**Robot vacuum and mop: product brief**

**Who and why**
- Homes with hard floors, rugs and pets. Owners want floors vacuumed and washed daily without handling dirty water.
- The robot works from our existing dock, a separate product.

**Goals**
- Wash a track at least 240 mm wide. Driving 10 mm from a skirting board, leave at most 5 mm dry.
- Never wet a rug with pile up to 10 mm.
- Cross door sills up to 20 mm; stop at stairs.
- Suction of 30 kPa with the inlet shut; dust room 0.15 l.
- Deliver 80 ml of clean water per trip and bring the dirty water back.
- Drive at 0.25 m/s.
- Owners clear hair and rinse wet parts without tools.

**Limits**
- Pass under furniture 110 mm high.
- Body at most 400 mm across, soft bristles aside; 6 kg dry.
- 14.4 V battery; 165 W with everything at its rating; 20 minutes at that power.

**Dock interfaces** (from the body's centre, at floor level)
- Two charging pins at the rear, 34 mm apart, 27 to 40 mm high, 20 V, 2 A.
- Water nozzle and infrared beacon at the rear, on the centre line, 62 mm high.
- Dust suction from below, 25 x 32 mm, centred 23.5 mm behind and 51 mm left.
- Waste water probe from below, 134 mm behind and 79 mm left.

**Standards**
- IEC 60335-1 and 60335-2-2; IEC 62133 for the cells.

**Volume, cost and maker**
- 200,000 a year; factory cost US$150 without the dock.
- We are a plastics moulder and appliance assembler. Our moulds may have side slides, but no lifters or unscrewing cores. Assembly is by hand with electric screwdrivers.

**Design reasoning**

Positions are in millimetres: x forward, y left, z up from the floor, midway between the drive wheels.

**What the floor asks**

I budget 5.4 kg, or 53 N. The mop should press with about 13 N; at a friction coefficient of 0.6 it drags with 8 N. Two wheels of 35 mm radius, rated at 0.25 N m each, push with 2 x 0.25 / 0.035 = 14 N. Their 0.7 N m peak would give 40 N, more than the tyres can pass to the floor, so grip sets the limit.

**Washing up to the wall**

Two spinning pads that wipe 240 mm need 120 mm each, fore and aft as well. The wheel hoods end at x -41 and the body at -175, so pads would leave 14 mm for tanks and dock contacts. A roller 42 mm in diameter and 270 mm long fits, and can be rinsed and wrung while it turns.

A fixed roller cannot reach the wall. At its axis, x -81, the round body is only 156 mm wide to each side, against 175.5 mm at its widest. The whole roller carriage therefore slides 50 mm to the right. Its felt-faced end then stands 15 mm beyond the outline, and the pile ends 3.3 mm short of the felt's face.

The carriage hangs from a zinc saddle on two 6 mm rods. Half of 9 N in the middle of a 170 mm span bends a rod by about 0.04 mm. One casting holds the rod bores, rack and lift posts. The slide motor gives 13 N against the mop's 8 N, and takes 1.5 s.

A 10.5 mm crank raises the roller 15 mm over rugs. At mid-travel it lifts about 8 N of spring force and 6 N of carriage: 14 x 0.0105 = 0.15 N m, against 0.19 rated. The crank pulls a hook and never pushes, so the roller can float 4 mm down into hollows. Both drives have self-locking worms.

**Staying under 110 mm**

A lidar turret adds about 20 mm to a body of 95, which is too high. The lidar goes behind a slot in the bumper. It sees only forward, so the robot must turn to map what is behind it.

**Keeping the nose down**

Roller, saddle and tanks sit behind the wheels. The wheels cannot move back, because their hoods end 0.4 mm from the roller's well. The battery goes ahead of the main brush, and a sintered block fills the free front left corner: 21 cm² x 2.6 cm x 6.8 g/cm³ = 0.37 kg. It is there to keep the caster down when the tanks are full and the roller is raised; the moments about the wheels' axle, also as the robot pulls away, must still be added up before release. That is dead mass, but cheaper than a longer body.

**Getting over a sill**

The bumper's lip is 15 mm above the floor and the belly 12. Raising the lip to 20 would let objects 8 mm higher than the belly slip past the bumper, so I kept 15 and accepted a lower sill. The brief's 20 comes first: the lip and the bottom cover's front rim must rise above 20, the cover sloping down to the caster's runners, with the chassis floor to suit and wheel springs that still drive when the lifted nose sets the tail on the floor. Whether the robot then jams on objects 12 to 20 mm high is to be tested. The caster fork's cheeks are runners at 32 degrees that lift the nose. Beside each tyre, a toothed wheel reaches 14 mm further forward and turns twice as fast.

Each wheel arm drops 30 mm. Its spring presses the dropped wheel down with only about 4 N, which is weak if the belly rests on a sill.

**One gear family**

Bought gearmotors for the wheels and both brushes would strain the cost aim. Brushed motors with moulded spur gears do the work instead. Most stages are 12 to 48 teeth: three of them give the wheels 64:1, and similar trains give the side brush 32:1 and the main brush 10:1. The first, second and output gears each serve three places, so one mould makes 600,000 a year. Acetal runs against nylon, on steel pins in glass-filled PBT cases, which hold the gear centres.

At 5,200 rpm the wheel motor gives 81 rpm, or 0.30 m/s. With 90 per cent efficiency per stage, rated torque asks 2.9 W of a 6 W motor.

**The dust path**

The main brush floats on pivots, from 2 degrees down to 5 up. Air passes through a silicone bellows into the bin, up a shaft to a rubber flap 71 mm above the floor, through the filter and into the fan. The roller's well fills the room behind the bin, so the fan stands beside it. A flap in the bin's floor opens to the dock's suction.

A shaft of 58 mm would leave only about 0.1 l of the bin below its flap; the 1.3 cm more add 1.3 x 39 = 51 cm³. The flap hinges at the bin's front wall, to which its upright edge is bonded. Hinged at the shaft's back, it would stand open almost against the lid and choke the air.

The bellows does not seal well enough yet. Its lower lip bears on only the last 0.4 mm of the bin's wall. When the head sinks fully, the gap outgrows the bellows by about 0.3 mm, and the lower lip comes level with the wall's edge. The bellows must become longer than the widest gap, and the bin's wall reach lower or the throat sit higher.

**Water out and back**

Thirty-two jets wet the pile. A steel blade standing 2.2 mm deep in it wrings the water into a tray, from which a pump feeds the waste tank. Each tank has a standpipe that vents it and spills any excess under the robot, away from the boards. The clean tank delivers about 92 ml, so the waste tank is made as tall: 0.95 cm lower it would hold only 79, and the added 0.95 x 22 = 21 ml bring it to 100. Its inlet is in the side, where the hose has room to bend, as the deck leaves too little above the lid. A level switch sends the robot home before the tank spills; the level at which it trips is to be tested.

**Plastics and moulds**

At this volume nearly all the body is injection moulded. The chassis and bottom covers round the battery are flame-retardant PC-ABS; the white outer covers are plain PC-ABS. Gear cases, wheel arms and the roller's housing are PBT with 30 per cent glass. Without lifters, the hooks of the brush guard and bin lid are formed through windows, on steel leaning 3 degrees. The roller's tube is sawn from drawn aluminium; flat seals are die-cut.

**Power, leads and hoses**

165 W at 14.4 V is 11.5 A, so the pack feeds the board through a 20 A blade connector and a 20 A fuse. Four cells in series, two in parallel, hold 14.4 x 5.2 = 75 Wh. Leads to the rear pass over or beside the wheel hoods, with slack at the wheel arms, brush head and carriage. Water hoses stay behind the front boards.

**Assembly and service**

Wheel modules, brush head, roller carriage and side gearbox are built on the bench. Sensors, caster, saddle and carriage go into the chassis, followed by the wheels, brush head, fan, tanks, optics and main board. The key lead has a loop, so it plugs in before the shell closes. The bumper slides on; battery and covers follow from below.

The bin lifts out under a magnetic lid. The brush guard and water tray unclip, and a button frees the roller's end cover once the carriage is out.

**Check against the brief**

- Size: met. 353 x 351 x 96 mm; 366 wide with the roller out. The side brush's arm sweeps about 13 mm beyond the outline, still within 400.
- Mass: not shown yet. The 5.4 kg is a budget against the limit of 6; the pieces' masses are to be summed, and the robot weighed.
- Washed width: met, 270 mm. Dry strip: met, 3.3 mm.
- Rugs: the roller lifts 15 mm, clear of a 10 mm pile; dripping to be tested.
- Sills: missed, just under 14 mm instead of 20, as a higher square edge meets the rim of the bottom cover; the climb to be tested.
- Stairs: four cliff sensors, to be tested.
- Suction: the fan gives 40 kPa shut; at the floor, to be tested once the bellows' leak is mended.
- Dust room: met, 0.2 l gross, of which 38.6 cm² x 3.96 cm = 153 cm³ lies below the inlet's flap. Usable room and airflow to be tested.
- Clean water: met, 92 ml. Return of dirty water: met, as the waste tank holds 100 ml.
- Speed: met, 0.30 m/s.
- Battery voltage: met, 14.4 V. Power: motors and pumps would take 158 W at their ratings, and the vision computer, lidar, camera and speaker 7.5, which is over the limit even before small sensors and converter losses. The controller therefore holds the fan to 95 W: 153 + 7.5 = 160.5 W. That leaves 4.5 W for the rest, whose draw is to be measured, and costs a little suction. Running time: met, 75 / 165 h = 27 minutes.
- Dock interfaces: met. Contacts 34 mm apart behind windows 27 to 40 mm high, for 20 V, 2 A; refill valve and infrared receiver 62 mm high; dust outlet 25 x 32 mm, centred at x -23.5, y 51; drain valve at x -134, y 79.
- Cleaning without tools: met for bin, main brush, roller and tray; missed for the side brush, which is held by a screw, and for the caster, which does not come out from below. Both must snap in and pull out by hand, and so must the caster's wheel from its fork, where a pressed axle now keeps hair in; their grip is to be tested. The waste tank is rinsed in place, through a 20 mm neck under the lid with a pull-out plug; how clean it gets is to be tested.
- Standards: to be tested.
- Cost: not costed; parts and hand work must be priced against the US$150 before release. Shared gears, brushed motors and the simple counterweight serve it.

The model that follows does not yet have the higher front, the snap-in parts and the better bellows seal. All alter moulds, so please hold its release for them.

design.py (build123d, millimetres) builds the pieces and their assembly, and ends with product, the parts list, where each made piece names the folder of its shop programs. Its other words: bodies: what moves as one, the first standing still; joins: how the copies of a body hold; joints: a tree, each at 0 in the pose drawn; after: joints that move first; holds_by: the pair that keeps a setting, or hand, or load; stops: copies that meet at the end of a range; couples: gears, screws, belts and cables; followers: pushed along until they touch; rolls: how it runs on the floor; springs: their two ends; cables: drawn only; order: each copy with the way it comes from, and how far; show: about six seconds of the product at work; along: threaded on before the wire is fixed; bends: pressed aside as the other moves; limbs: a latch, tab or flap that bends as part of its piece; yearly: how many are made in a year; spec: the ratings, loads, sizes and flows of such a product; turn: leaves its place by turning; drives: what moves each axis. Part 1 of 5:

FILE: design.py
"""Robot vacuum with a rinsed roller mop. x is forward, y is the robot's left, z is up; the origin is on the floor between the wheels."""
import math

from build123d import *


DRAFT, FINE_DRAFT = 1, 0.6  # degrees on moulded walls, and on the skin, seats and core pins
SLOPE, FINE_SLOPE = math.tan(math.radians(DRAFT)), math.tan(math.radians(FINE_DRAFT))
SHUT_OFF = 3  # degrees on the edges along which a mould's parting climbs, so that its halves shut without rubbing
SHUT_SLOPE = math.tan(math.radians(SHUT_OFF))
SKIN, WALL, THIN = 4, 2.8, 1.8  # walls of shell and lid, large mouldings and small mouldings
COVE, SMALL_COVE = 1.2, 0.8  # radii in the inside corners of large and small mouldings
PLAY, TIGHT, GLUE, PIN_FIT = 0.2, 0.08, 0.1, 0.992  # on the diameter of a moulded running, press and bonded fit; a pin's seat, as a share of the pin
BIG, SMALL = 2.9, 2.2  # thread-forming screws ST2.9 and ST2.2
PILOT, CLEAR, BOSS = {BIG: 2.3, SMALL: 1.75}, {BIG: 3.2, SMALL: 2.5}, {BIG: 6.2, SMALL: 4.8}
CUT, KEEP, ASIDE = Mode.SUBTRACT, Mode.INTERSECT, Mode.PRIVATE
ORIGIN = (0, 0)
FRONT, SIDE = Plane.YZ, Plane.XZ  # sketch planes: (y, z) drawn along x, and (x, z) drawn along -y


def polar(r, angle, at=ORIGIN):
    return (at[0] + r * math.cos(math.radians(angle)), at[1] + r * math.sin(math.radians(angle)))


def heading(a, b):
    return math.degrees(math.atan2(b[1] - a[1], b[0] - a[0]))


def both(*spots):
    """Each spot and its mirror image across the robot's centre line."""
    return [(x, y * hand) for x, y in spots for hand in HANDS]


# ---------------------------------------------------------------- body
HANDS = RIGHT, LEFT = -1, 1
BODY_R, HEIGHT = 175.5, 95
SKIRT_Z, RIM_Z = 15, 92.5  # lower and upper edge of the white wall
BELLY_Z = 12  # underside
BELLY_TOP, BELLY_R = 14.6, 170
FLOOR_Z, FLOOR_TOP, HANG_Z = 18.6, 22.2, 15  # the chassis floor, and where the bosses under it end
FLOOR_R, REAR_R = 165, 171.2  # its edge in front and behind
LID_R, GROOVE_R, GROOVE_END = 157, 166.5, 102  # the groove between lid and bumper, and the angle at which it ends
DECK_Z, GROOVE_Z = 90.2, 85.2  # the deck under the lid, and the groove's floor
DECK_UNDER, GROOVE_UNDER, TRIM_SEAT = DECK_Z - SKIN, GROOVE_Z - WALL, DECK_Z - 1.5
SHELL_END, SHELL_CORNER, SHELL_WALL = 5, 6.5, 3.5  # the rear wall ends at this x, and turns in
GRILLE = [(-40, 2.2), (-36.2, 2.4), (-32.2, 2.6), (-27.8, 2.6), (-22, 4.6)]  # x and width of each column
GRILLE_Z, GRILLE_PITCH, GRILLE_ROWS, GRILLE_HIGH = 26, 5, 8, 3.2
MAGNETS, MAGNET_D, MAGNET_H = [(-135, 0), *both((55, 120))], 10, 2
TRIM, TRIM_ARMS, TRIM_REACH, KEY_R = (99, 0), (60, 180, 300), 34, 23
KEY_BOARD_Z, KEY_BOARD_SCREWS, SWITCH_H, KEY_TRAVEL, KEY_PLAY = 78, both((86, 19)), 4.3, 0.3, 0.3
POWER, POWER_H, POWER_TRAVEL = (76, -16), 4.7, 2  # the main switch under the lid
TOWERS, TOWER_TOP, DECK_SCREWS = both((82, 124), (-117, 116)), 76, both((-56, 133))
COVER_SCREWS, REAR_COVER_SCREWS, CUP_Z = both((-20, 101.5), (84, 86), (116, 66)), [*both((-116, 105)), (-152, 0)], 16.6
PLATE_X, PLATE_Y, PLATE_SCREWS = (-17, -6.4), (-95, -57), [(-11.7, -87), (-11.7, -65)]
SPRUE, DUCT_SPRUE, VESTIGE = (-22, -6), (-14, -58), 0.6  # sprues of chassis and fan duct, and the room left for a gate's vestige
LABEL, FINGER_DIP, DUST_OUTLET = (72, 102, -57, 57), (-17, -7, -32, 0), (-36, -11, 35, 67)

# ---------------------------------------------------------------- bumper; angles are about its own centre
BUMPER, BUMPER_R, BUMPER_INSIDE, BUMPER_ARC, BUMPER_TRAVEL = (2, 0), 171.9, 168.1, 87.3, 4  # radii at the skirt
BUMPER_TOP, LIP_Z = 92, 20
NOTCH_AT, NOTCH_LOW, NOTCH_HIGH, NOTCH_Z = -47, 28, 15.5, 38  # half widths below and above
SLOT_ARC, SLOT_Z, POST_AT = (-37.5, 70), (36.5, 58.2), 26
CAMERA_ARC, CAMERA_Z, PANE_X, PANE_Z = 16.2, (49.5, 78.2), 167.2, (52.8, 75)
LIDAR_ARC, LIDAR_Z, SILL_H = 24.3, (42.5, 51.5), 4
EDGE_X, EDGE_Z, EDGE_AT, EDGE_ARC, EDGE_STEP = (21.5, 69.3), (25.5, 61), -75.2, 9.6, 53.5
NOSE_PINS, END_PINS, GUIDE_D, TAB_Z = both((158, 28)), both((16, 163)), 4.6, 17.2  # slots guide the nose; the ends float in windows
GUIDES, BUMPER_SWAY = NOSE_PINS + END_PINS, 1.7  # how far a blow on the flank moves the ends sideways
BUMPER_YAW = math.degrees(BUMPER_SWAY / (NOSE_PINS[0][0] - END_PINS[0][0]))
FLAG_NECK, FLAG_Z = 7.6, (FLOOR_TOP + 2.2, FLOOR_TOP + 8)  # where a fin's stem stands before its fork, and the levels of its nose
FLAGS, FLAG_TRIP, FORK_BOSS = both((136.5, 77)), 1.8, 2.2  # optical forks, the travel after which the bumper's fins shade them, and the boss under their ears
LEAF, LEAF_Z, LEAF_T, LEAF_W, LEAF_POST = (151, 32), 27.4, 0.25, 10, 7  # screw and strip of a leaf spring
LEAF_LEGS, LEAF_BENDS, LEAF_R = (11, 20.4, 3), (20, -50), 2

# ---------------------------------------------------------------- front modules
CASTER, CASTER_R, CASTER_TRAIL, CASTER_WELL, CASTER_ROOF, STEM_D, STEM_TOP = (134, 0), 10, 7, 22.5, 25.5, 4, 33
CASTER_NECK_D, CASTER_NECK_H = 8, 3.2
FORK_SKIRT, RUNNER_Z, RUNNER_SLOPE = 13, 3.5, 32  # the fork's cup ends above the belly; its cheeks slope down to the wheel
BATTERY, BATTERY_TOP, SOCKET, SOCKET_Z, SOCKET_SCREW = (68.4, 107.4, -61, 75), 53, (83.4, -62), 42, (79.5, -69)
WEIGHT_R, WEIGHT_Z, WEIGHT_WEB, WEIGHT_SCREWS = 155, (34, 60), 6, [(124, 48), (95, 87)]
BOARD, BOARD_Z, BOARD_T, BOARD_SCREWS = (67, 135, -70, 92), 63, 1.6, [(72, -53), (103, -53), (72, 73), (103, 73)]
BOARD_TOP, BOARD_NOTCH, KEY_PLUG = BOARD_Z + BOARD_T, (110, 121, -49, -58), (119, 0)
MODULE, MODULE_SIZE, MODULE_H, PAD_T, PAD_GAP = (108, 47), (40, 30), 3, 1, 0.8  # the vision computer, and the thermal pad that is squeezed on it
SINK_SIZE, SINK_TOP, SINK_SCREWS = (52, 42), 85, [(MODULE[0] + way * 23, MODULE[1]) for way in (-1, 1)]
PLUGS = {"battery": (86, -68), "homing": (69, -63), "fan": (69, -38), "dock": (69, -23.5), "pumps": (69, -11.5), "lift": (69, 3.5), "brush": (69, 17.5), "right wheel": (93, -36),
         "edge": (108.5, -36), "side brush": (129, -53),
         "right front": (122.5, -36), "lidar": (131, -14), "keys": (131, 0), "camera": (131, 14), "left wheel": (82, 88), "carriage": (102, 88), "left front": (120, 79)}
BAY_Z, BAY_TOP, BAY_SCREWS, LIDAR_SCREWS, CAMERA_SCREWS = 37, 56, both((116, 27)), both((124.5, 9)), both((137, 46))
CLIFFS = [((140, -58), 180), ((140, 58), 180), ((-17, -158), 0), ((-17, 158), 0)]  # place, and the way to its screw
CARPET, SPEAKER, EAR = ((121, -44), 0), (103, 104), 9
EDGE_EYE, EDGE_SCREWS = (round(sum(EDGE_X) / 2), 48.5), [(29, 48.5), (45, 61)]  # (x, z) on the right hood, behind the middle of the bumper's window

# ---------------------------------------------------------------- gears, shared by the wheels and both brushes
PINION, WHEEL_TEETH, OUTPUT_TEETH, BRUSH_TEETH, SLIDE_TEETH = 12, 48, 24, 30, 18
FINE, MEDIUM, COARSE = 0.5, 0.7, 0.8  # modules of the first, second and third stage
SHIFT, BACKLASH = 0.3, 0.12  # in modules
FACE, LANE_B, LANE_A = 4, 2.2, 6.6  # face width, and where the two lanes of teeth begin above a case's outer face
CASE_Z, CASE_TOP = 11.2, 13  # a gear case's rim, and the outer face of its cover
GEAR_PIN, PIN_LENGTH, PIN_FOOT = 2, 14, -1.9
JOURNAL, OUTPUT_NECK, OUTPUT_TIP, OUTPUT_HEX = 8, 17.2, 21.7, 6  # the output gear's own shaft
GEAR_TOP, END_PLAY, THRUST_D, GATE_R = LANE_A + FACE, 0.15, 3.8, 3  # a gear's gated face runs on a small boss, outside which its gate lies free
CROSS, CROSS_L = (7.8, 2.8), 6.8  # span and width of the lobes that drive the main brush, and their length
BUSH = (GEAR_PIN + 0.03, 4, 8)  # bore, outside and length of the fast gear's bronze bush; all gear cases are packed with lithium grease
MOTOR_SHAFT, MOTOR_SCREWS, MOTOR_PILOT = 2, 17, 6.4  # 370-size can: two M3 holes 17 apart
centres = lambda module, teeth: module * (PINION + teeth) / 2
room = lambda module, teeth: module * (teeth / 2 + 1) + 0.4  # radius that a wheel needs in its case

# ---------------------------------------------------------------- wheel modules; (u, v) is forward and up from the axle
WHEEL_R, TYRE_W, TRACK = 35, 22, 240
ARM_W = 132  # the arm's inner face, from the centre line
WHEEL_Z0 = TRACK / 2 - TYRE_W / 2 - ARM_W  # the wheel's inner face, from the arm's
RIM_R, TREAD_R, TREAD_BLOCKS = 29.5, 32.8, 18
PIVOT, PIVOT_D, DROP = (58, -7.5), 4, 30  # DROP: degrees that the arm swings down
W_SECOND = polar(centres(COARSE, WHEEL_TEETH), 0)
W_FIRST = polar(centres(MEDIUM, WHEEL_TEETH), 35, W_SECOND)
W_MOTOR = polar(centres(FINE, WHEEL_TEETH), 10, W_FIRST)
W_STAR = polar(centres(COARSE, OUTPUT_TEETH), -68, W_SECOND)
HORN, HORN_R = (PIVOT[0], 35), 4  # carries the spring
ARM_SCREWS = [HORN, (-25, 0), (46, -11)]
AXLE_D, AXLE_END_D, BEARING_Z, PIVOT_END = 6, 5.6, -9, -35.6  # the knurled end passes through the bearing
STAR_R, STAR_TEETH = 19.5, 10
HOOD_X, HOOD_W, HOOD_TOP = (-39.2, 72.4), (95.8, 146.7), 76  # inside
HOOD_ROOF, HOOD_HOLE = HOOD_TOP + 3.2, (30, 103)
HOOD_SCREWS = [(78, 102), (-30, 153), (1, 153)]
SPRING_POST, SPRING_D, SPRING_WIRE, POST_DROP = (-28, ARM_W + 6.5), 7.4, 0.8, 4
DROP_SWITCH, EDGE_W = (28.6, 131), HOOD_W[1] + 6  # EDGE_W: the edge sensor's seat

# ---------------------------------------------------------------- side brush
SIDE_HUB, SIDE_TURN, HUB_R, HUB_Z, SIDE_ARM_Z = (102, -110), -45, 11, 15, 7.6
POCKET_TOP, HUB_RIM = 40.4, FLOOR_R - 1.5  # the chassis roof over the hub, on which the gearbox stands, and the radius at which it ends
S_SECOND = polar(centres(COARSE, OUTPUT_TEETH), 105, SIDE_HUB)
S_FIRST = polar(centres(MEDIUM, WHEEL_TEETH), 45, S_SECOND)
S_MOTOR = polar(centres(FINE, WHEEL_TEETH), 30, S_FIRST)
SIDE_CASE_SCREW, SIDE_THROUGH_SCREW, SIDE_FOOT = (85, -112), (120, -96.5), (90, -71)  # the second runs on into the chassis

# ---------------------------------------------------------------- main brush; (x, z)
BRUSH, BRUSH_R, CORE_R, CORE_Y, BLADE_Y, BLADE_TWIST = (40, 20), 20, 11, (-82, 73), (-80, 69), 100
CORE_WALL, CORE_END, ANCHOR_D = 2.6, 9, 3  # the rows are anchored in drilled holes, as a helical channel would not leave the mould
BLADE_ROWS, STUD_Y, TUFT_ROWS_AT, TUFT_Y = (90, 270), range(-71, 62, 12), (0, 180), range(-73, 61, 7)
CHAMBER_R, HEAD_Z, HEAD_X, HEAD_Y, HEAD_W = 21.3, 13, -4, (-92.6, 77.5), 93.6  # HEAD_W: half the opening that the head floats in
HEAD_OPENING = (HEAD_X - 1, 65.4, -HEAD_W, HEAD_W)
TRUNNION, FLOAT, TAILS, TAIL_Z = (2, 17), (-2, 5), (-42, 18), (16.3, 18.1)  # FLOAT: degrees that the head sinks and rises; its tails end the first
HEAD_LUG, HEAD_LUGS = (61.5, 36), (-45, 25)  # corner and y of the lugs that end its rise
HEAD_STOP = polar(math.dist(TRUNNION, HEAD_LUG), heading(TRUNNION, HEAD_LUG) + FLOAT[1], TRUNNION)
THROAT = (-6, 40, 31, 43)  # y and z of the window to the bin
GUARD_Z, LATCHES, LATCH_X, PADS = 3.6, (-53, 53), 7, (-75, -8, 42)
LATCH_TOP, LATCH_BAR, FINGER_POCKET = 21, (7.6, 9.2), (14.5, 16)  # z of a latch's bow and of the bar that it hooks over; the pocket beside its tab
TONGUES, TONGUE_X, TONGUE_Z, TONGUE_W = (-65, 50), (63.35, 64.7), 11.6, 10  # the guard's front hooks into two stirrups
CAP_R, CAP_Y, CAP_VENTS = 15, (-90.4, -84), 10
B_SECOND = polar(centres(COARSE, BRUSH_TEETH), 78, BRUSH)
B_MOTOR = polar(centres(MEDIUM, WHEEL_TEETH), 78, B_SECOND)
BRUSH_CASE_SCREWS, BRUSH_CASE_FEET = [(25.5, 13), (56, 15), polar(9, 78, B_MOTOR)], [(12, 19.5), (20.8, 39.5)]

# ---------------------------------------------------------------- bin and fan
BIN, BIN_Z, BIN_LID_Z = (-39.4, 13.2, -22, 90), (29, 83), 84  # plan at the rim
FILTER_Y, AIR_WINDOW, FLAP_SCREWS, FLAP_T, FLAP_LEAF_T = (-16.6, -7.6), (-31, 5, 35, 45), [(-30, 30), (-17, 30)], 1, 0.2
RISER, RISER_TOP, INLET_FLAP_T, INLET_SWING = (-1.8, -6.6, 43.4), 71, 0.8, 80  # the inlet's shaft: x of its back, y of its sides
FILTER_FOAM, LID_FOAM, FAN_RUBBER = 4, 1.5, 2  # free thickness of the seals
FAN, DUCT, DUCT_TOP, FAN_Z = (-10, -61), (-39.6, 10.4, -92, -24.6), 48, 49.6
DUCT_SCREWS, FAN_SCREWS = [(-27, -40), (-27, -78)], [(-35.4, -87.8), (-35.4, -28.8), (6.2, -28.8)]
NOZZLE = (-91, -69, 52, 66)  # y and z of the fan's outlet

# ---------------------------------------------------------------- roller, slide and lift; (x, z)
ROLLER, ROLLER_R, TUBE_R, TUBE_T, ROLLER_Y = (-81, 21), 21, 16, 1, (-137.2, 132.8)
SLIDE, LIFT, SAG = 50, 15, 4  # SAG: how far the floating roller follows a hollow in the floor
BITE = 2.2  # the scraper wrings the pile twice as deep as the floor does
TUNNEL_X, TUNNEL_Z = (-107.6, -44.2), 61.4  # the roller's well in the chassis
TUNNEL_TOP, GLIDES = TUNNEL_Z + WALL, (-112, 70)  # GLIDES: y of the ribs that take the floor's drag on the carrier
CARRIER_X, CARRIER_Y, CARRIER_Z = (-105, -46), (-131.5, 135.3), (12, 44.8)
CARRIER_ROOF, COVER_Y = CARRIER_Z[1] - THIN, -139.5
LUGS, LATCH_SCREW, BUTTON_Z, COVER_BAR = [(-98, 39.5), (-57, 39.5)], (-54.5, -108), (27, 38), 3
BUTTON_Y = (-130.8, -120)  # the finger pad, which stands outside the shell when the roller is run out
JET_X, JET_Y, JETS, JET_D, PORT_Y = -64.5, 131, 32, 0.6, 117
TRAY_X, TRAY_Y, TRAY_Z, SCRAPER_SCREWS = (-59.4, -48.6), (-137, ROLLER_Y[1]), (10, 21), [(-56.6, y) for y in (-118, -44, 30, 104)]
TRAY_SCREWS, CATCH_Y, CATCH_Z, KEEPERS = both((-53.4, 88)), (-3, 11), (6, 36), (-70, 70)  # the tray's two sprung catches, and the ribs that it is pushed up against
MESH_Z, MESH_T = 16, 0.4  # the strainer in the tray
MOTOR_FACE = 80  # y of the roller gearmotor's face
RODS, ROD_D, ROD_Z, ROD_Y = (-91.5, -60.5), 6, 66.5, (-118, 62)
SPINE, SPINE_T, SPINE_PEGS = (-101, -50, -130, 111), 1.21, [(-76, -110), (-76, 90)]  # the steel plate on the housing's roof
PEG_HOLE, PEG_SLOT = 4, 5.6  # one peg locates the plate; the other lies in a slot, which takes up the moulding's shrinkage
SADDLE_X, SADDLE_Y, SADDLE_Z, SADDLE_TOP = (-103.6, -47.6), (-42, 50), CARRIER_Z[1] + SPINE_T + LIFT, 65.5
LIFT_PINS, CRANK_X, CRANK, CRANK_R = [(-99.6, -28), (-51.6, 36)], -74.5, (-3, 72), 10.5  # CRANK: (y, z)
CRANK_T, CRANK_PIN_D, HOOK_W, HOOK_T = 3, 3, 4.4, 3.2  # at its lowest the crank still clears the housing pushed right up
LIFT_PIN_D, LIFT_END_D, LIFT_BORE = 4, 3.4, 4.3  # the play takes up the moulding's pitch, and lets the roller tilt 3 degrees with the floor
CRANK_SWING = math.degrees(math.asin((LIFT + SAG) / 2 / CRANK_R))  # each way from level
CRANK_DOWN = -math.degrees(math.asin((LIFT - SAG) / 2 / CRANK_R))  # here the roller meets the floor, and the crank lets go of the hook
CRANK_PIN = polar(CRANK_R, CRANK_DOWN, CRANK)
LIFT_FEET, WORM_Z = [(-81.5, 11.5), (-81.5, -37.5)], CRANK[1] + 5
MOP_SPRINGS, MOP_SPRING_D, MOP_SPRING_WIRE, MOP_SPRING_TOP = [(-69.6, -30), (-81, 27)], 7.5, 0.5, 79.5  # with the carrier's weight they press 13 N
CLAMPS, CLAMP_SCREWS, CLAMP_T = (-113, 57), (-99.5, -52.5), 1.9  # y of the two bars, x of their screws
RACK_X, RACK_BACK, RACK_Z, RACK_END = -80, -84.4, (64.5, 68.1), 128
SLIDE_PINION = (RACK_X + COARSE * (SLIDE_TEETH / 2 - SHIFT), CLAMPS[1])
END_FORKS = [(-76, -98), (-83.5, 128)]  # optical forks at the ends of the slide

# ---------------------------------------------------------------- water and charging
TANK_R, TANK_X, TANK_Y, CLEAN_TOP, WASTE_TOP = 167.4, -111.5, (33, 101), 73.5, 73.5
TANK_SCREWS, DRAIN, LEVEL = [(-120, 44), (-150, 46)], (-134, 79), (-147, 60)
OVERFLOW, OVERFLOW_D = (-120.5, 79), 8.4  # a standpipe vents each tank, and spills it, under the robot
WASH_PORT, WASH_D, WASH_TOP = (-128, 63), 20, DECK_UNDER - 0.7  # the neck through which the waste tank is rinsed, under the lid
WASTE_PORT, CLEAN_PORTS, BARB = (-153, 55), [(-155, 29), (-147, 62)], 5  # (x, z) on the tanks' inner sides; CLEAN_PORTS: the outlet and the inlet
CLEAN_BARB, WASTE_BARB = (3.6, 1.4), (4, 2.2)  # outside and bore, for hoses of 2.5 and 3
PUMPS, PUMP_H, PUMP_PORTS, PUMP_SCREWS = both((-125, 16)), 45, (-6, 6), both((-141, 10), (-141, 22))
CONTACTS, CONTACT_W, CONTACT_T, CONTACT_REACH, CONTACT_Z, REFILL = both((-163, 17)), 10, 0.46, 6.6, 41, (0, 62)
DOCK_SCREWS, DOCK_Z, DOCK_EYES = both((-165, 7.4)), 56.5, [(hand * 15.5, REFILL[1]) for hand in HANDS]  # the post that carries the refill valve and the homing receiver
VALVE_X = (-170.6, -162, -157)  # the valve's mouth, its back, and the tip of its barb


# ---------------------------------------------------------------- sketches and features
def rect(x0, x1, y0, y1, r=0):
    return poly([(x0, y0), (x1, y0), (x1, y1), (x0, y1)], r)


def pad(w, h, *spots, r=0):
    return [rect(x - w / 2, x + w / 2, y - h / 2, y + h / 2, r) for x, y in spots or [ORIGIN]]


def disc(d, *spots):
    return [Face(Wire.make_circle(d / 2, Plane((x, y, 0), (1, 0, 0), (0, 0, 1)))) for x, y in spots or [ORIGIN]]


def hexagon(flats, at=ORIGIN, r=0):
    return poly([polar(flats / math.sqrt(3), 60 * k, at) for k in range(6)], r)


def outline(edges):
    face = Face(Wire(edges))
    return face if face.normal_at().Z > 0 else Face(Wire([e.reversed() for e in edges[::-1]]))


def poly(points, r=0):
    """A polygon with rounded corners; a third number at a point is that corner's own radius."""
    corners = []
    for before, here, after in zip(points[-1:] + points[:-1], points, points[1:] + points[:1]):
        p, radius = Vector(here[:2]), here[2] if len(here) > 2 else r
        a, b = (Vector(before[:2]) - p).normalized(), (Vector(after[:2]) - p).normalized()
        half = math.radians(a.get_angle(b)) / 2
        corners.append((p + a * radius / math.tan(half), p + (a + b).normalized() * radius * (1 / math.sin(half) - 1), p + b * radius / math.tan(half)) if radius else (p,
                p, p))
    edges = []
    for (start, middle, end), following in zip(corners, corners[1:] + corners[:1]):
        if (end - start).length > 1e-6:
            edges.append(Edge.make_three_point_arc(start, middle, end))
        if (following[0] - end).length > 1e-6:
            edges.append(Edge.make_line(end, following[0]))
    return outline(edges)


def belt(circles, grow=0):
    """The outline of a belt laid round circles (centre, radius)."""
    touched = [max(circles, key=lambda c: polar(1, a)[0] * c[0][0] + polar(1, a)[1] * c[0][1] + c[1]) for a in range(1, 360, 2)]
    circles = [(c, r + grow) for (c, r), before in zip(touched, touched[-1:] + touched[:-1]) if (c, r) != before]
    pairs = list(zip(circles, circles[1:] + circles[:1]))
    ways = [heading(a, b) - math.degrees(math.acos((ra - rb) / math.dist(a, b))) for (a, ra), (b, rb) in pairs]
    edges = []
    for ((a, ra), (b, rb)), come, go in zip(pairs, ways[-1:] + ways[:-1], ways):
        edges.append(Edge.make_three_point_arc(polar(ra, come, a), polar(ra, come + (go - come) % 360 / 2, a), polar(ra, go, a)))
        edges.append(Edge.make_line(polar(ra, go, a), polar(rb, go, b)))
    return outline(edges)


def slot(a, b, width):
    return belt([(a, width / 2), (b, width / 2)])


def sector(r0, r1, a0, a1, at=ORIGIN):
    arc = lambda r, a, b: Edge.make_three_point_arc(polar(r, a, at), polar(r, (a + b) / 2, at), polar(r, b, at))
    return outline([arc(r1, a0, a1), Edge.make_line(polar(r1, a1, at), polar(r0, a1, at)), arc(r0, a1, a0), Edge.make_line(polar(r0, a0, at), polar(r1, a0, at))])


def segment(r, x, y0=None, y1=None, corner=0):
    """What lies behind x of a circle about the origin, between y0 and y1."""
    half = math.sqrt(r * r - x * x)
    y0, y1 = -half if y0 is None else y0, half if y1 is None else y1
    rim = [(x if abs(y) == half else -math.sqrt(r * r - y * y), y) for y in (y1, (y0 + y1) / 2, y0)]
    run = [rim[2], (x, y0), (x, y1), rim[0]]
    face = outline([Edge.make_three_point_arc(*rim), *(Edge.make_line(a, b) for a, b in zip(run, run[1:]) if math.dist(a, b) > 1e-6)])
    return outline(face.fillet_2d(corner, face.vertices()).outer_wire().order_edges()) if corner else face


def tooth_flank(module, teeth):
    """Three points (radius, half angle) of an involute flank at 20 degrees, and the root radius. Pinions are shifted out and wheels in."""
    shift, pressure = SHIFT if teeth == PINION else -SHIFT, math.radians(20)
    pitch, involute = module * teeth / 2, lambda a: math.tan(a) - a
    base, root, tip = pitch * math.cos(pressure), pitch + module * (shift - 1.25), pitch + module * (shift + 1)
    half = (module * (math.pi / 2 + 2 * shift * math.tan(pressure)) - BACKLASH * module) / (2 * pitch) + involute(pressure)
    low = max(base, root)
    return [(r, math.degrees(half - involute(math.acos(base / r)))) for r in (low, (low + tip) / 2, tip)], root


def spur(module, teeth, at=ORIGIN):
    """A spur gear's outline, with one tooth on +x."""
    (flank, root), edges = tooth_flank(module, teeth), []
    for k in range(teeth):
        middle = 360 * k / teeth
        up, down = [polar(r, middle - a, at) for r, a in flank], [polar(r, middle + a, at) for r, a in flank[::-1]]
        gap = [down[2], polar(root, middle + flank[0][1], at), polar(root, middle + 360 / teeth - flank[0][1], at),
               polar(flank[0][0], middle + 360 / teeth - flank[0][1], at)]
        edges += [Edge.make_three_point_arc(*up), Edge.make_line(up[2], down[0]), Edge.make_three_point_arc(*down)]
        edges += [Edge.make_line(a, b) for a, b in zip(gap, gap[1:]) if math.dist(a, b) > 1e-6]
    return outline(edges)


def flat(items):
    return [face for item in items for face in flat(item)] if isinstance(items, (list, tuple)) else [items]


def draw(sketch, start, end, mode=Mode.ADD, draft=DRAFT, on=Plane.XY):
    """Extrudes a sketch from one level to another; with draft it narrows toward the end."""
    upward = end > start
    faces = [face if upward else outline(face.mirror(Plane.XZ).outer_wire().order_edges()) for face in flat(sketch)]
    place = on.offset(start).location * Location((0, 0, 0), (0 if upward else 180, 0, 0))
    bodies = [Solid.extrude(face, (0, 0, abs(end - start))) for face in faces]
    if draft:
        bodies = [body.draft([wall for wall in body.faces() if abs(wall.normal_at().Z) < 0.5], Plane.XY, draft) for body in bodies]
    return place * bodies[0] if mode == ASIDE else add([place * body for body in bodies], mode=mode)


def block(sketch, start, end, mode=Mode.ADD, on=Plane.XY):
    """Extrudes a sketch square: short walls, seats, gear teeth and bought parts."""
    return draw(sketch, start, end, mode, 0, on)


def bore(d, spots, start, end, on=Plane.XY):
    return block(disc(d, *spots), start, end, CUT, on)


def lathe(profile, *spots, mode=Mode.ADD, arc=(0, 360), r=0, on=Plane.XY):
    """Revolves a profile of (radius, level) about an axis at each spot of the plane."""
    face = Plane.XZ * poly(profile, r)
    body = Solid.revolve(face.rotate(Axis.Z, arc[0]), arc[1] - arc[0], Axis.Z)
    copies = [body.moved(on.location * Location((x, y, 0))) for x, y in spots or [ORIGIN]]
    return copies[0] if mode == ASIDE else add(copies, mode=mode)


def seat(d, mouth, floor, *spots, lead=0.3, mode=CUT, on=Plane.XY, grips=False):
    """A round seat with a lead-in chamfer at its mouth. d holds at its floor; one deeper than 3 has draft, unless it grips a pin."""
    way, depth = math.copysign(1, floor - mouth), abs(floor - mouth)
    r = d / 2 + (depth * FINE_SLOPE if depth > 3 and not grips else 0)
    return lathe([(0, mouth), (r + lead, mouth), (r, mouth + lead * way), (d / 2, floor), (0, floor)], *spots, mode=mode, on=on)


def pilots(spots, mouth, floor, screw=BIG, on=Plane.XY):
    """Cored holes for thread-forming screws."""
    seat(PILOT[screw] - 2 * max(abs(floor - mouth) - 3, 0) * FINE_SLOPE, mouth, floor, *spots, on=on)


def bosses(spots, foot, top, screw=BIG, floor=None):
    """Screw bosses that stand on a wall, cored down to it."""
    draw(disc(BOSS[screw] + 2 * SLOPE * abs(top - foot), *spots), foot, top)
    pilots(spots, top, foot if floor is None else floor, screw)


def inside_corners(piece):
    """The edges in which two faces of a piece meet in a sharp inside corner."""
    met, corners = {}, ShapeList()
    for face in piece.faces():
        for edge in face.edges():
            normal = face.normal_at(edge @ 0.5)
            if edge in met and normal.get_angle(met[edge]) > 30 and met[edge].cross(normal).dot(edge % 0.5) > 0:
                corners.append(edge)
            met[edge] = normal
    return corners


def at_level(*levels):
    """Picks the edges that lie flat at one of these heights."""
    return lambda edge: any(all(abs((edge @ t).Z - z) < 0.01 for t in (0, 0.5, 1)) for z in levels)


def rooted(sketch, foot, top, r=SMALL_COVE, draft=DRAFT, mode=Mode.ADD):
    """Walls, ribs or posts that stand on a floor, each with a cove round its root."""
    floor, bodies = block(disc(4 * BODY_R), foot, 2 * foot - top, ASIDE), []
    for face in flat(sketch):
        body = draw(face, foot, top, ASIDE, draft) + floor
        bodies.append(body.fillet(r, inside_corners(body).filter_by(at_level(foot))) - floor)
    return bodies[0] if mode == ASIDE else add(bodies, mode=mode)


def hollow(sketch, mouth, floor, r=COVE):
    """A well with a cove round its floor."""
    for face in flat(sketch):
        well = draw(face, mouth, floor, ASIDE)
        add(well.fillet(r, well.edges().filter_by(at_level(floor))), mode=CUT)


def radial(angle, at=ORIGIN):
    """A sketch plane that faces outward at this angle; its sketch is (across, z)."""
    return Plane((*at, 0), x_dir=(*polar(1, angle + 90), 0), z_dir=(*polar(1, angle), 0))


def handed(part, hand, about):
    """The right-hand piece as drawn, or its mirror image for the left."""
    with BuildPart() as piece:
        add(part)
        if hand == LEFT:
            mirror(about=about, mode=Mode.REPLACE)
    return piece.part


# ---------------------------------------------------------------- upper shell, lid and keys
def trim_outline(grow=0):
    """The three-armed star, about its own centre."""
    tip, root = 4.8 + grow, 6.2 + grow
    corners = []
    for arm in TRIM_ARMS:
        end = polar(TRIM_REACH + tip, arm)
        corners += [(*polar(tip, arm - 90, end), tip - 0.6), (*polar(tip, arm + 90, end), tip - 0.6), (*polar(root / math.sin(math.radians(60)), arm + 60), 7 - grow)]
    return poly(corners)


def key_outline(grow=0):
    return rect(9.5 - KEY_R - grow, 36.4 - KEY_R + grow, -3.1 - grow, 3.1 + grow, 2.4 + grow)


KEYS = [polar(KEY_R, arm, TRIM) for arm in TRIM_ARMS]
grille_holes = lambda: [rect(x - w / 2, x + w / 2, z - GRILLE_HIGH / 2, z + GRILLE_HIGH / 2, 1) for x, w in GRILLE
                        for z in range(GRILLE_Z, GRILLE_Z + GRILLE_ROWS * GRILLE_PITCH, GRILLE_PITCH)]
contact_windows = lambda: [rect(y - 4.4, y + 4.4, CONTACT_Z - 14, CONTACT_Z - 1, 1.5) for _, y in CONTACTS]
dock_windows = lambda: [*contact_windows(), *disc(9, REFILL), *disc(6, *DOCK_EYES)]
roller_gate = lambda: draw(rect(CARRIER_X[0] - 1.6, CARRIER_X[1] + 1.6, -BODY_R - 3, -125), SKIRT_Z - 1, TUNNEL_Z + 0.6, ASIDE)  # open below so that the roller slides out
shell_mouth = lambda top: lathe([(0, SKIRT_Z - 1), *((GROOVE_R + (GROOVE_UNDER - z) * SHUT_SLOPE, z) for z in (SKIRT_Z - 1, top)), (0, top)], mode=ASIDE, arc=(-91, 91))


def make_upper_shell():
    under, step, ring = DECK_UNDER, LID_R - 1.8, GROOVE_UNDER
    dome = (BODY_R ** 2 - LID_R ** 2) / (2 * (HEIGHT - RIM_Z))  # radius of the crown round the lid
    corner = (BODY_R - SHELL_WALL - 1, RIM_Z - SHELL_WALL, COVE)  # where the crown's underside meets the wall
    ceiling = [(0, under), (LID_R + 4, under), (LID_R + 4.2, HEIGHT - SKIN - 0.6), corner, (BODY_R, HEIGHT / 2), (BODY_R, SKIRT_Z - 1), (0, SKIRT_Z - 1)]
    with BuildPart() as shell:
        draw(segment(BODY_R, SHELL_END, corner=SHELL_CORNER), SKIRT_Z, HEIGHT + 15, draft=FINE_DRAFT)
        with Locations(Location((0, 0, HEIGHT - 0.3 - math.sqrt(dome ** 2 - LID_R ** 2)), (90, 0, 0)) * Rot(0, 0, -90)):
            Sphere(dome, mode=KEEP)
        fillet(shell.faces().filter_by(GeomType.SPHERE).edges(), 1.5)
        lathe([(0, DECK_Z), (LID_R + 0.4, DECK_Z), (LID_R + 0.8, HEIGHT + 16), (0, HEIGHT + 16)], mode=CUT)
        add(draw(segment(BODY_R - SHELL_WALL, SHELL_END - SHELL_WALL, corner=SHELL_CORNER - SHELL_WALL), SKIRT_Z, HEIGHT, ASIDE, FINE_DRAFT) & lathe(ceiling, mode=ASIDE),
            mode=CUT)
        add(shell_mouth(under), mode=CUT)
        block(rect(-3, SHELL_END, -LID_R, LID_R), SKIRT_Z, under, CUT)
        lathe([(0, under), (step - WALL - 0.2, under), (step - WALL, ring), (GROOVE_R, ring), (GROOVE_R - 0.1, GROOVE_Z), (step, GROOVE_Z), (step - 0.2, DECK_Z),
               (0, DECK_Z)], arc=(-GROOVE_END - 1, GROOVE_END + 1))
        for arc in ((89, GROOVE_END + 1), (-GROOVE_END - 1, -89)):
            lathe([(step - 1, ring), (GROOVE_R + 2.2, ring), (GROOVE_R + 2.4, RIM_Z - 1), (LID_R + 1.2, RIM_Z - 0.5), (LID_R + 1.2, DECK_Z - 1), (step - 1, DECK_Z - 1)],
                  arc=arc)
        lathe([(step, GROOVE_Z), (GROOVE_R - 1.1, GROOVE_Z), (GROOVE_R - 0.9, HEIGHT + 1), (step - 0.2, HEIGHT + 1), (step - 0.2, DECK_Z)], mode=CUT,
              arc=(-GROOVE_END, GROOVE_END))
        draw(rect(BIN[0] - 5.4, BIN[1] + 5.4, BIN[2] - 4.2, BIN[3] + 4.2, 7), under, BIN_LID_Z - 5)  # collar of the bin's well
        draw(rect(BIN[0] - 3, BIN[1] + 3, BIN[2] - 1.6, BIN[3] + 1.6, 4.5), DECK_Z, BIN_LID_Z - 6, CUT)
        bosses(TOWERS[:2], under, TOWER_TOP, floor=under + 1)
        bosses(TOWERS[2:], HEIGHT - SKIN, TOWER_TOP, floor=under + 1)
        bosses(KEY_BOARD_SCREWS, under, KEY_BOARD_Z + BOARD_T, SMALL)
        draw(disc(10, *DECK_SCREWS), under, under - 2)
        draw(disc(6.4, *DECK_SCREWS), DECK_Z, under, CUT)
        bore(CLEAR[BIG], DECK_SCREWS, under - 2, under)
        seat(MAGNET_D + 0.1, DECK_Z, DECK_Z - MAGNET_H, *MAGNETS)
        draw([*disc(3.6, *KEYS), *disc(CLEAR[SMALL] + 0.1, TRIM)], DECK_Z, under, CUT)
        draw(disc(WASH_D + 6, WASH_PORT), DECK_Z, under, CUT)
        draw(rect(YOKE_X[0] - 2, YOKE_X[1] + 2, YOKE_Y[0] - SLIDE - 2, YOKE_Y[1] + 2, 2), under, under + 1.2, CUT)  # room for the lifting hook
        block(pad(14, 10, POWER, r=4), DECK_Z, under + 1.4, CUT)  # finger dish round the main switch
        block(pad(POWER_TRAVEL + 3, 2.8, POWER, r=0.5), under, under + 1.4, CUT)
        bore(5, [TRIM], under, under + 1.2)
        bore(BOSS[SMALL] + PLAY, [TRIM], TRIM_SEAT, DECK_Z)
        draw([*(rect(x - 1.4, x + 1.4, 14, 90) for x in (26, 44, 62)), *(rect(x - 1.4, x + 1.4, -y, y) for x, y in ((139, 56), (145, 38))),
              *(rect(-108, -48, y - 1.4, y + 1.4) for y in (-122, -110))], under, under - 6)  # ribs
        block(grille_holes(), BODY_R - 11, BODY_R, CUT, SIDE)
        block(dock_windows(), -BODY_R, 9 - BODY_R, CUT, FRONT)
        add(roller_gate(), mode=CUT)
    return shell.part


def make_lid():
    under, spokes = HEIGHT - SKIN, 12
    with BuildPart() as lid:
        lathe([(0, HEIGHT), (LID_R - 0.1, HEIGHT, 1.6), (LID_R, DECK_Z + 0.4), (LID_R - 2.2, DECK_Z + 0.4), (LID_R - 2.4, under), (0, under)])
        block([rect(30, 142, -0.7, 0.7).rotate(Axis.Z, 360 / spokes * (k + 0.5)) for k in range(1, spokes - 1)], under, DECK_Z)  # ribs
        block(disc(MAGNET_D + 3, *MAGNETS), under, DECK_Z)
        seat(MAGNET_D + 0.1, DECK_Z, DECK_Z + MAGNET_H, *MAGNETS)
        block(trim_outline(0.3).moved(Location(TRIM)), under, HEIGHT, CUT)
        draw(rect(-LID_R - 6, -LID_R + 4, -15, 15, 3.5), HEIGHT, DECK_Z, CUT)  # finger notch
    return lid.part


def make_trim():
    top = HEIGHT + 0.5
    with BuildPart() as trim:
        draw(trim_outline(), DECK_Z, top)
        chamfer(trim.faces().sort_by(Axis.Z)[-1].edges(), 0.6)
        draw(trim_outline(-1.1), DECK_Z, top - 1.5, CUT)
        block([key_outline(0.1).moved(Location((KEY_R, 0))).rotate(Axis.Z, arm) for arm in TRIM_ARMS], top - 2, top, CUT)
        bosses([ORIGIN], top - 1.5, TRIM_SEAT, SMALL, top - 1.1)
    return trim.part


def make_key():
    foot, shoulder = KEY_BOARD_Z + BOARD_T + SWITCH_H, HEIGHT - 1 - KEY_PLAY
    with BuildPart() as key:
        block(key_outline(), shoulder, HEIGHT + 0.4)
        block(rect(7.5 - KEY_R, 33 - KEY_R, -3.55, 3.55, 1), shoulder - 1.2, shoulder)
        draw(disc(3.3), shoulder - 1.2, foot)
        block(pad(7, 1.4), shoulder - 1.2, DECK_Z + KEY_TRAVEL + 0.4)  # lands on the deck under a hard push
    return key.part


# ---------------------------------------------------------------- bumper
outside = lambda z: BUMPER_R - (z - SKIRT_Z) * FINE_SLOPE
inside = lambda z: BUMPER_INSIDE + (z - SKIRT_Z) * FINE_SLOPE


def band(arc, levels, radii, flare):
    """A curved bar about the bumper's axis; its upper and lower faces open outward by flare on each side."""
    (z0, z1), (r0, r1) = levels, radii
    return lathe([(r0, z0 + flare), (r1, z0 - flare), (r1, z1 + flare), (r0, z1 - flare)], mode=ASIDE, arc=arc)


def rounded(body, radius, where=lambda p: True):
    """Rounds the edges of a curved bar that run along its radius."""
    spokes = [e for e in body.edges().filter_by(GeomType.LINE) if abs(e.tangent_at().Z) < 0.5 and where(e.center())]
    return body.fillet(radius, spokes)


def front_opening():
    """The lidar's slot with the camera's bay above it."""
    radii = (BUMPER_R - 9, BUMPER_R + 5)
    opening = band(SLOT_ARC, SLOT_Z, radii, 0.3).fuse(band((-CAMERA_ARC, CAMERA_ARC), (SLOT_Z[1] - 5, CAMERA_Z[1]), radii, 0.3)).solid()
    return rounded(rounded(opening, 10, lambda p: abs(p.Y) > 70), 5, lambda p: abs(p.Y) < 70).moved(Location(BUMPER))


def notch(grow=0, low=SKIRT_Z - 2):
    lean = (NOTCH_LOW - NOTCH_HIGH) / (NOTCH_Z - SKIRT_Z)
    wide, narrow = NOTCH_LOW + (SKIRT_Z - low) * lean + 1.14 * grow, NOTCH_HIGH + 0.6 * grow
    return block(poly([(-wide, low), (wide, low), (narrow, NOTCH_Z + grow, 3 + grow), (-narrow, NOTCH_Z + grow, 3 + grow)]), BUMPER_R - 14, BUMPER_R + 8, ASIDE,
                 radial(NOTCH_AT, BUMPER))


edge_opening = lambda: draw(rect(*EDGE_X, *EDGE_Z, 2), BODY_R - 3, 150, ASIDE, on=SIDE)


def make_bumper():
    arc, top = (-BUMPER_ARC, BUMPER_ARC), BUMPER_TOP
    with BuildPart() as bumper:
        lathe([(BUMPER_INSIDE, SKIRT_Z), (BUMPER_R, SKIRT_Z), (outside(top), top, 1.1), (inside(top), top, 0.7)], BUMPER, arc=arc)
        for hand in HANDS:  # rounded upper corners
            plane, y = Plane.XZ.offset(-hand * (BUMPER_R - 8)), polar(BUMPER_R, BUMPER_ARC, BUMPER)[0]
            block(poly([(y - 1, 30), (y - 0.2, 30), (y + 0.9, top + 0.1, 8), (y + 12, top + 0.3), (y + 12, top + 2), (y - 1, top + 2)]), 0, -hand * 12, CUT, plane)
        lathe([(BUMPER_R - 1, SKIRT_Z), (BODY_R, SKIRT_Z), (BODY_R - 0.1, LIP_Z - 0.6, 1.5), (BUMPER_R - 1, LIP_Z + 0.2)], BUMPER, arc=arc)
        add(notch(4.3) & lathe([(BUMPER_R - 1, SKIRT_Z), (BODY_R - 0.15, SKIRT_Z), (BODY_R - 0.6, 50), (BUMPER_R - 1, 50)], BUMPER, mode=ASIDE, arc=(-70, -25)))
        for groove in ((-BUMPER_ARC + 1, -58), (-36, BUMPER_ARC - 1)):  # the lip is cored from below
            lathe([(BUMPER_R - 1.4, SKIRT_Z), (BODY_R - 2.2, SKIRT_Z), (BODY_R - 2.4, TAB_Z), (BUMPER_R - 1.2, TAB_Z)], BUMPER, mode=CUT, arc=groove)
        block([sector(153, BUMPER_INSIDE + 1, *tab, BUMPER) for tab in ((-17, -7.5), (7.5, 17))], SKIRT_Z, TAB_Z)
        block([poly([(x - 5.7, y - 6 * hand), (x + 10, y - 6 * hand), (x + 10, y + 4.6 * hand), (x - 5.7, y + 6 * hand)]) for (x, y), hand in zip(END_PINS, HANDS)], SKIRT_Z, TAB_Z)
        block([slot((x, y), (x + BUMPER_TRAVEL, y), GUIDE_D + PLAY) for x, y in NOSE_PINS], SKIRT_Z, TAB_Z, CUT)
        block(pad(GUIDE_D + PLAY + BUMPER_TRAVEL, GUIDE_D + 2 * BUMPER_SWAY, *((x + BUMPER_TRAVEL / 2, y) for x, y in END_PINS), r=GUIDE_D / 2), SKIRT_Z, TAB_Z, CUT)
        for x, y in FLAGS:
            low, high = FLAG_Z
            fin = poly([(x + FLAG_NECK + (low - SKIRT_Z) * SHUT_SLOPE, SKIRT_Z), (x + 17, SKIRT_Z), (x + 17, high), (x + FLAG_TRIP + 0.1, high), (x + FLAG_TRIP - 0.1, low),
                        (x + FLAG_NECK, low)])
            add(block(fin, -y - 2, -y + 2, ASIDE, SIDE) & draw(rect(x, x + 20, y - 1.1, y + 1.1), SKIRT_Z, FLOOR_TOP + 9, ASIDE))
        add([notch(), front_opening(), edge_opening()], mode=CUT)
    return bumper.part


def backing(arc, levels):
    """A black plate that lies against the inside of the bumper."""
    z0, z1 = levels
    return lathe([(inside(z0 - 0.1) - THIN, z0 - 0.1), (inside(z0), z0), (inside(z1), z1), (inside(z1 + 0.1) - THIN, z1 + 0.1)], mode=ASIDE, arc=arc)


bumper_drum = lambda: lathe([(0, -10), (inside(-10), -10), (inside(110), 110), (0, 110)], mode=ASIDE, arc=(-90, 90))  # the room inside the bumper


def pane_outline(grow=0):
    low, high = PANE_Z[0] - grow, PANE_Z[1] + grow
    return poly([(-37 - grow, low), (37 + grow, low), (32 + grow, high), (-32 - grow, high)], 4 + grow)


BEZEL_ARC, PANE_SEAT = (SLOT_ARC[0] - 0.9, SLOT_ARC[1] + 1), 1.6  # the wall round and behind the camera's window

def make_front_bezel():
    """About the bumper's axis."""
    face, pane, middle = outside(CAMERA_Z[1]) - 0.3, PANE_X - BUMPER[0], inside(SLOT_Z[0]) - 0.5
    half, wide = polar(BUMPER_INSIDE, CAMERA_ARC)[1] - 0.1, polar(BUMPER_INSIDE, CAMERA_ARC + 1)[1]
    with BuildPart() as bezel:
        add([backing(BEZEL_ARC, (SLOT_Z[0] - 2.5, SLOT_Z[1] + 2.5)),
             backing((-30, 30), (SLOT_Z[1], CAMERA_Z[1] + 2.5)) & draw(rect(-wide, wide, 40, 90), 156, BUMPER_R, ASIDE, on=FRONT)])
        add(rounded(band((-LIDAR_ARC, LIDAR_ARC), LIDAR_Z, (middle - 4, middle + 4), 0.2), 2.5), mode=CUT)
        add(draw(rect(-half, half, CAMERA_Z[0], CAMERA_Z[1] - 0.1, 5), 156, face + 1, ASIDE, on=FRONT)
            & lathe([(inside(40) - THIN, 40), (face, 40), (face, 90), (inside(90) - THIN, 90)], mode=ASIDE, arc=(-30, 30)))
        add(draw(pane_outline(PANE_SEAT), pane + 4, pane - PANE_SEAT, ASIDE, on=FRONT) & lathe([(0, 40), (face - 1, 40), (face - 1, 90), (0, 90)], mode=ASIDE, arc=(-30, 30)))
        draw(pane_outline(0.9), face + 1, pane, CUT, 6, FRONT)
        draw(pad(8, 2 * VESTIGE, (0, PANE_Z[0])), pane, face + 1, CUT, -DRAFT, FRONT)  # room for the pane's gate
        draw(pane_outline(-2), pane, pane - 6, CUT, on=FRONT)
        sill, edge = SLOT_Z[0] + 0.15, outside(SLOT_Z[0]) - 0.9  # slopes up to the lidar's window, from post to post
        lathe([(middle, sill), (edge, sill + 0.1), (edge, sill + 1.2), (middle, sill + SILL_H)], arc=(-POST_AT - 0.2, POST_AT + 0.2))
        for at in (-POST_AT, POST_AT):
            y = polar(face, at)[1]
            add(draw(rect(y - 1.4, y + 1.4, SLOT_Z[0] + 0.2, SLOT_Z[1] - 0.2), 147, 158, ASIDE, on=FRONT) & band((at - 4, at + 4), (30, 65), (middle - 0.5, face + 0.3),
                    0))
    return bezel.part


def make_camera_window():
    with BuildPart() as pane:
        block(pane_outline(), 0, 1.2)
    return pane.part


EDGE_PANE_Y, EDGE_PANE_Z = 20, (32.5, 56)


def edge_pane(grow=0):
    return rect(-EDGE_PANE_Y - grow, EDGE_PANE_Y + grow, EDGE_PANE_Z[0] - grow, EDGE_PANE_Z[1] + grow, 1.5 + max(grow, 0))


def make_edge_frame():
    """About the bumper's axis, facing +x."""
    wall = inside(EDGE_Z[0])
    with BuildPart() as frame:
        add(backing((-EDGE_ARC, EDGE_ARC), (EDGE_Z[0] - 2.5, EDGE_Z[1] + 2.5)))
        add(draw(rect(-22, 22, EDGE_Z[0] + 0.6, EDGE_Z[1] - 0.6, 2), wall - 3, wall + 4, ASIDE, on=FRONT) & band((-12, 12), (20, 70), (wall - 0.8, wall + 2), 0))
        gate = pad(2 * VESTIGE + 0.2, 6, (EDGE_PANE_Y, sum(EDGE_PANE_Z) / 2))  # room for the pane's gate
        for recess in (edge_pane(0.3), gate):
            add(draw(recess, wall + 3, wall - 3, ASIDE, on=FRONT) & band((-12, 12), (20, 70), (wall - 0.2, wall + 4), 0), mode=CUT)
        draw(edge_pane(-1.5), wall + 1, wall - 5, CUT, 2, FRONT)
    return frame.part


def make_edge_window():
    wall = inside(EDGE_Z[0])
    with BuildPart() as pane:
        draw(edge_pane(), wall - 3, wall + 3, on=FRONT)
        lathe([(wall - 0.2, 20), (wall + 1, 20), (wall + 1, EDGE_STEP - 0.4), (wall + 1.5, EDGE_STEP), (wall + 1.5, 70), (wall - 0.2, 70)], mode=KEEP, arc=(-12, 12))  # a brow along its top
    return pane.part


def strip(legs, bends, radius, thickness, width):
    """A strip that starts along +x on z = 0: straight legs with bends between them, upward if positive."""
    at, way, sides = ORIGIN, 0, ([], [])
    for leg, bend in zip(legs, (*bends, 0)):
        end = polar(leg, way, at)
        for side, off in zip(sides, (0, thickness)):
            side.append(Edge.make_line(polar(off, way + 90, at), polar(off, way + 90, end)))
        if bend:
            turn, r = math.copysign(90, bend), radius + thickness * (bend > 0)
            centre = polar(r, way + turn, end)
            for side, off in zip(sides, (0, thickness)):
                side.append(Edge.make_three_point_arc(*(polar(r - math.copysign(off, bend), way - turn + bend * k / 2, centre) for k in range(3))))
            at, way = polar(r, way - turn + bend, centre), way + bend
    ends = [Edge.make_line(sides[0][k] @ -k, sides[1][k] @ -k) for k in (0, -1)]
    block(outline(Wire([*sides[0], *sides[1], *ends]).order_edges()), -width / 2, width / 2, on=SIDE)


def make_leaf_spring():
    with BuildPart() as leaf:
        strip(LEAF_LEGS, LEAF_BENDS, LEAF_R, LEAF_T, LEAF_W)
        bore(CLEAR[SMALL], [(4, 0)], 0, LEAF_T)
    return leaf.part


# ---------------------------------------------------------------- chassis and bottom covers
def hub_pocket(grow=0):
    return belt([(SIDE_HUB, 15), (polar(186, NOTCH_AT), 29)], grow)


leaning_rim = lambda r, top: draw(disc(2 * r), FLOOR_TOP, top, ASIDE, SHUT_OFF)  # trims the wells that are open at the side
socket_recess = lambda: draw(pad(13, 9, SOCKET), BATTERY_TOP + SKIN, SOCKET_Z, ASIDE, SHUT_OFF)
ear = lambda spot, way: polar(EAR, way, spot)
FLOOR_SCREWS = [*(ear(*cliff) for cliff in CLIFFS), polar(EAR + 2, CARPET[1], CARPET[0]), *(polar(17, a, SPEAKER) for a in (135, -45)), *PUMP_SCREWS, *CONTACTS]
FORKS = [*((spot, FLOOR_TOP, 90 * hand) for spot, hand in zip(FLAGS, HANDS)), *((spot, TUNNEL_TOP, 180) for spot in END_FORKS)]  # place, level, and the way to the screw
FLOOR_RIBS = lambda: [*(rect(-146, -111, y - 1.2, y + 1.2) for _, y in both((0, 2.6), (0, 30), (0, 56))), *(rect(-40, -16, y - 1.2, y + 1.2) for y in (-50, -22, 12, 82)),
                      *(rect(70, 124, y - 1.2, y + 1.2) for y in (77.4, 95))]
sensor_holes = lambda: [*pad(10.4, 7.4, *(spot for spot, _ in CLIFFS), r=1), *disc(14.4, CARPET[0])]


def wheel_openings(front, star):
    inner, outer, tip = TRACK / 2 - TYRE_W / 2 - 1.4, HOOD_W[1] - 0.4, ARM_W + OUTPUT_TIP + 3.6
    return [poly([(x, hand * w) for x,
                  w in ((HOOD_X[0], inner), (44, inner), (44, ARM_W - 3), (front, ARM_W - 3), *star(tip), (W_STAR[0] - 21, tip), (W_STAR[0] - 21, outer),
                        (HOOD_X[0], outer))], 0.8) for hand in HANDS]
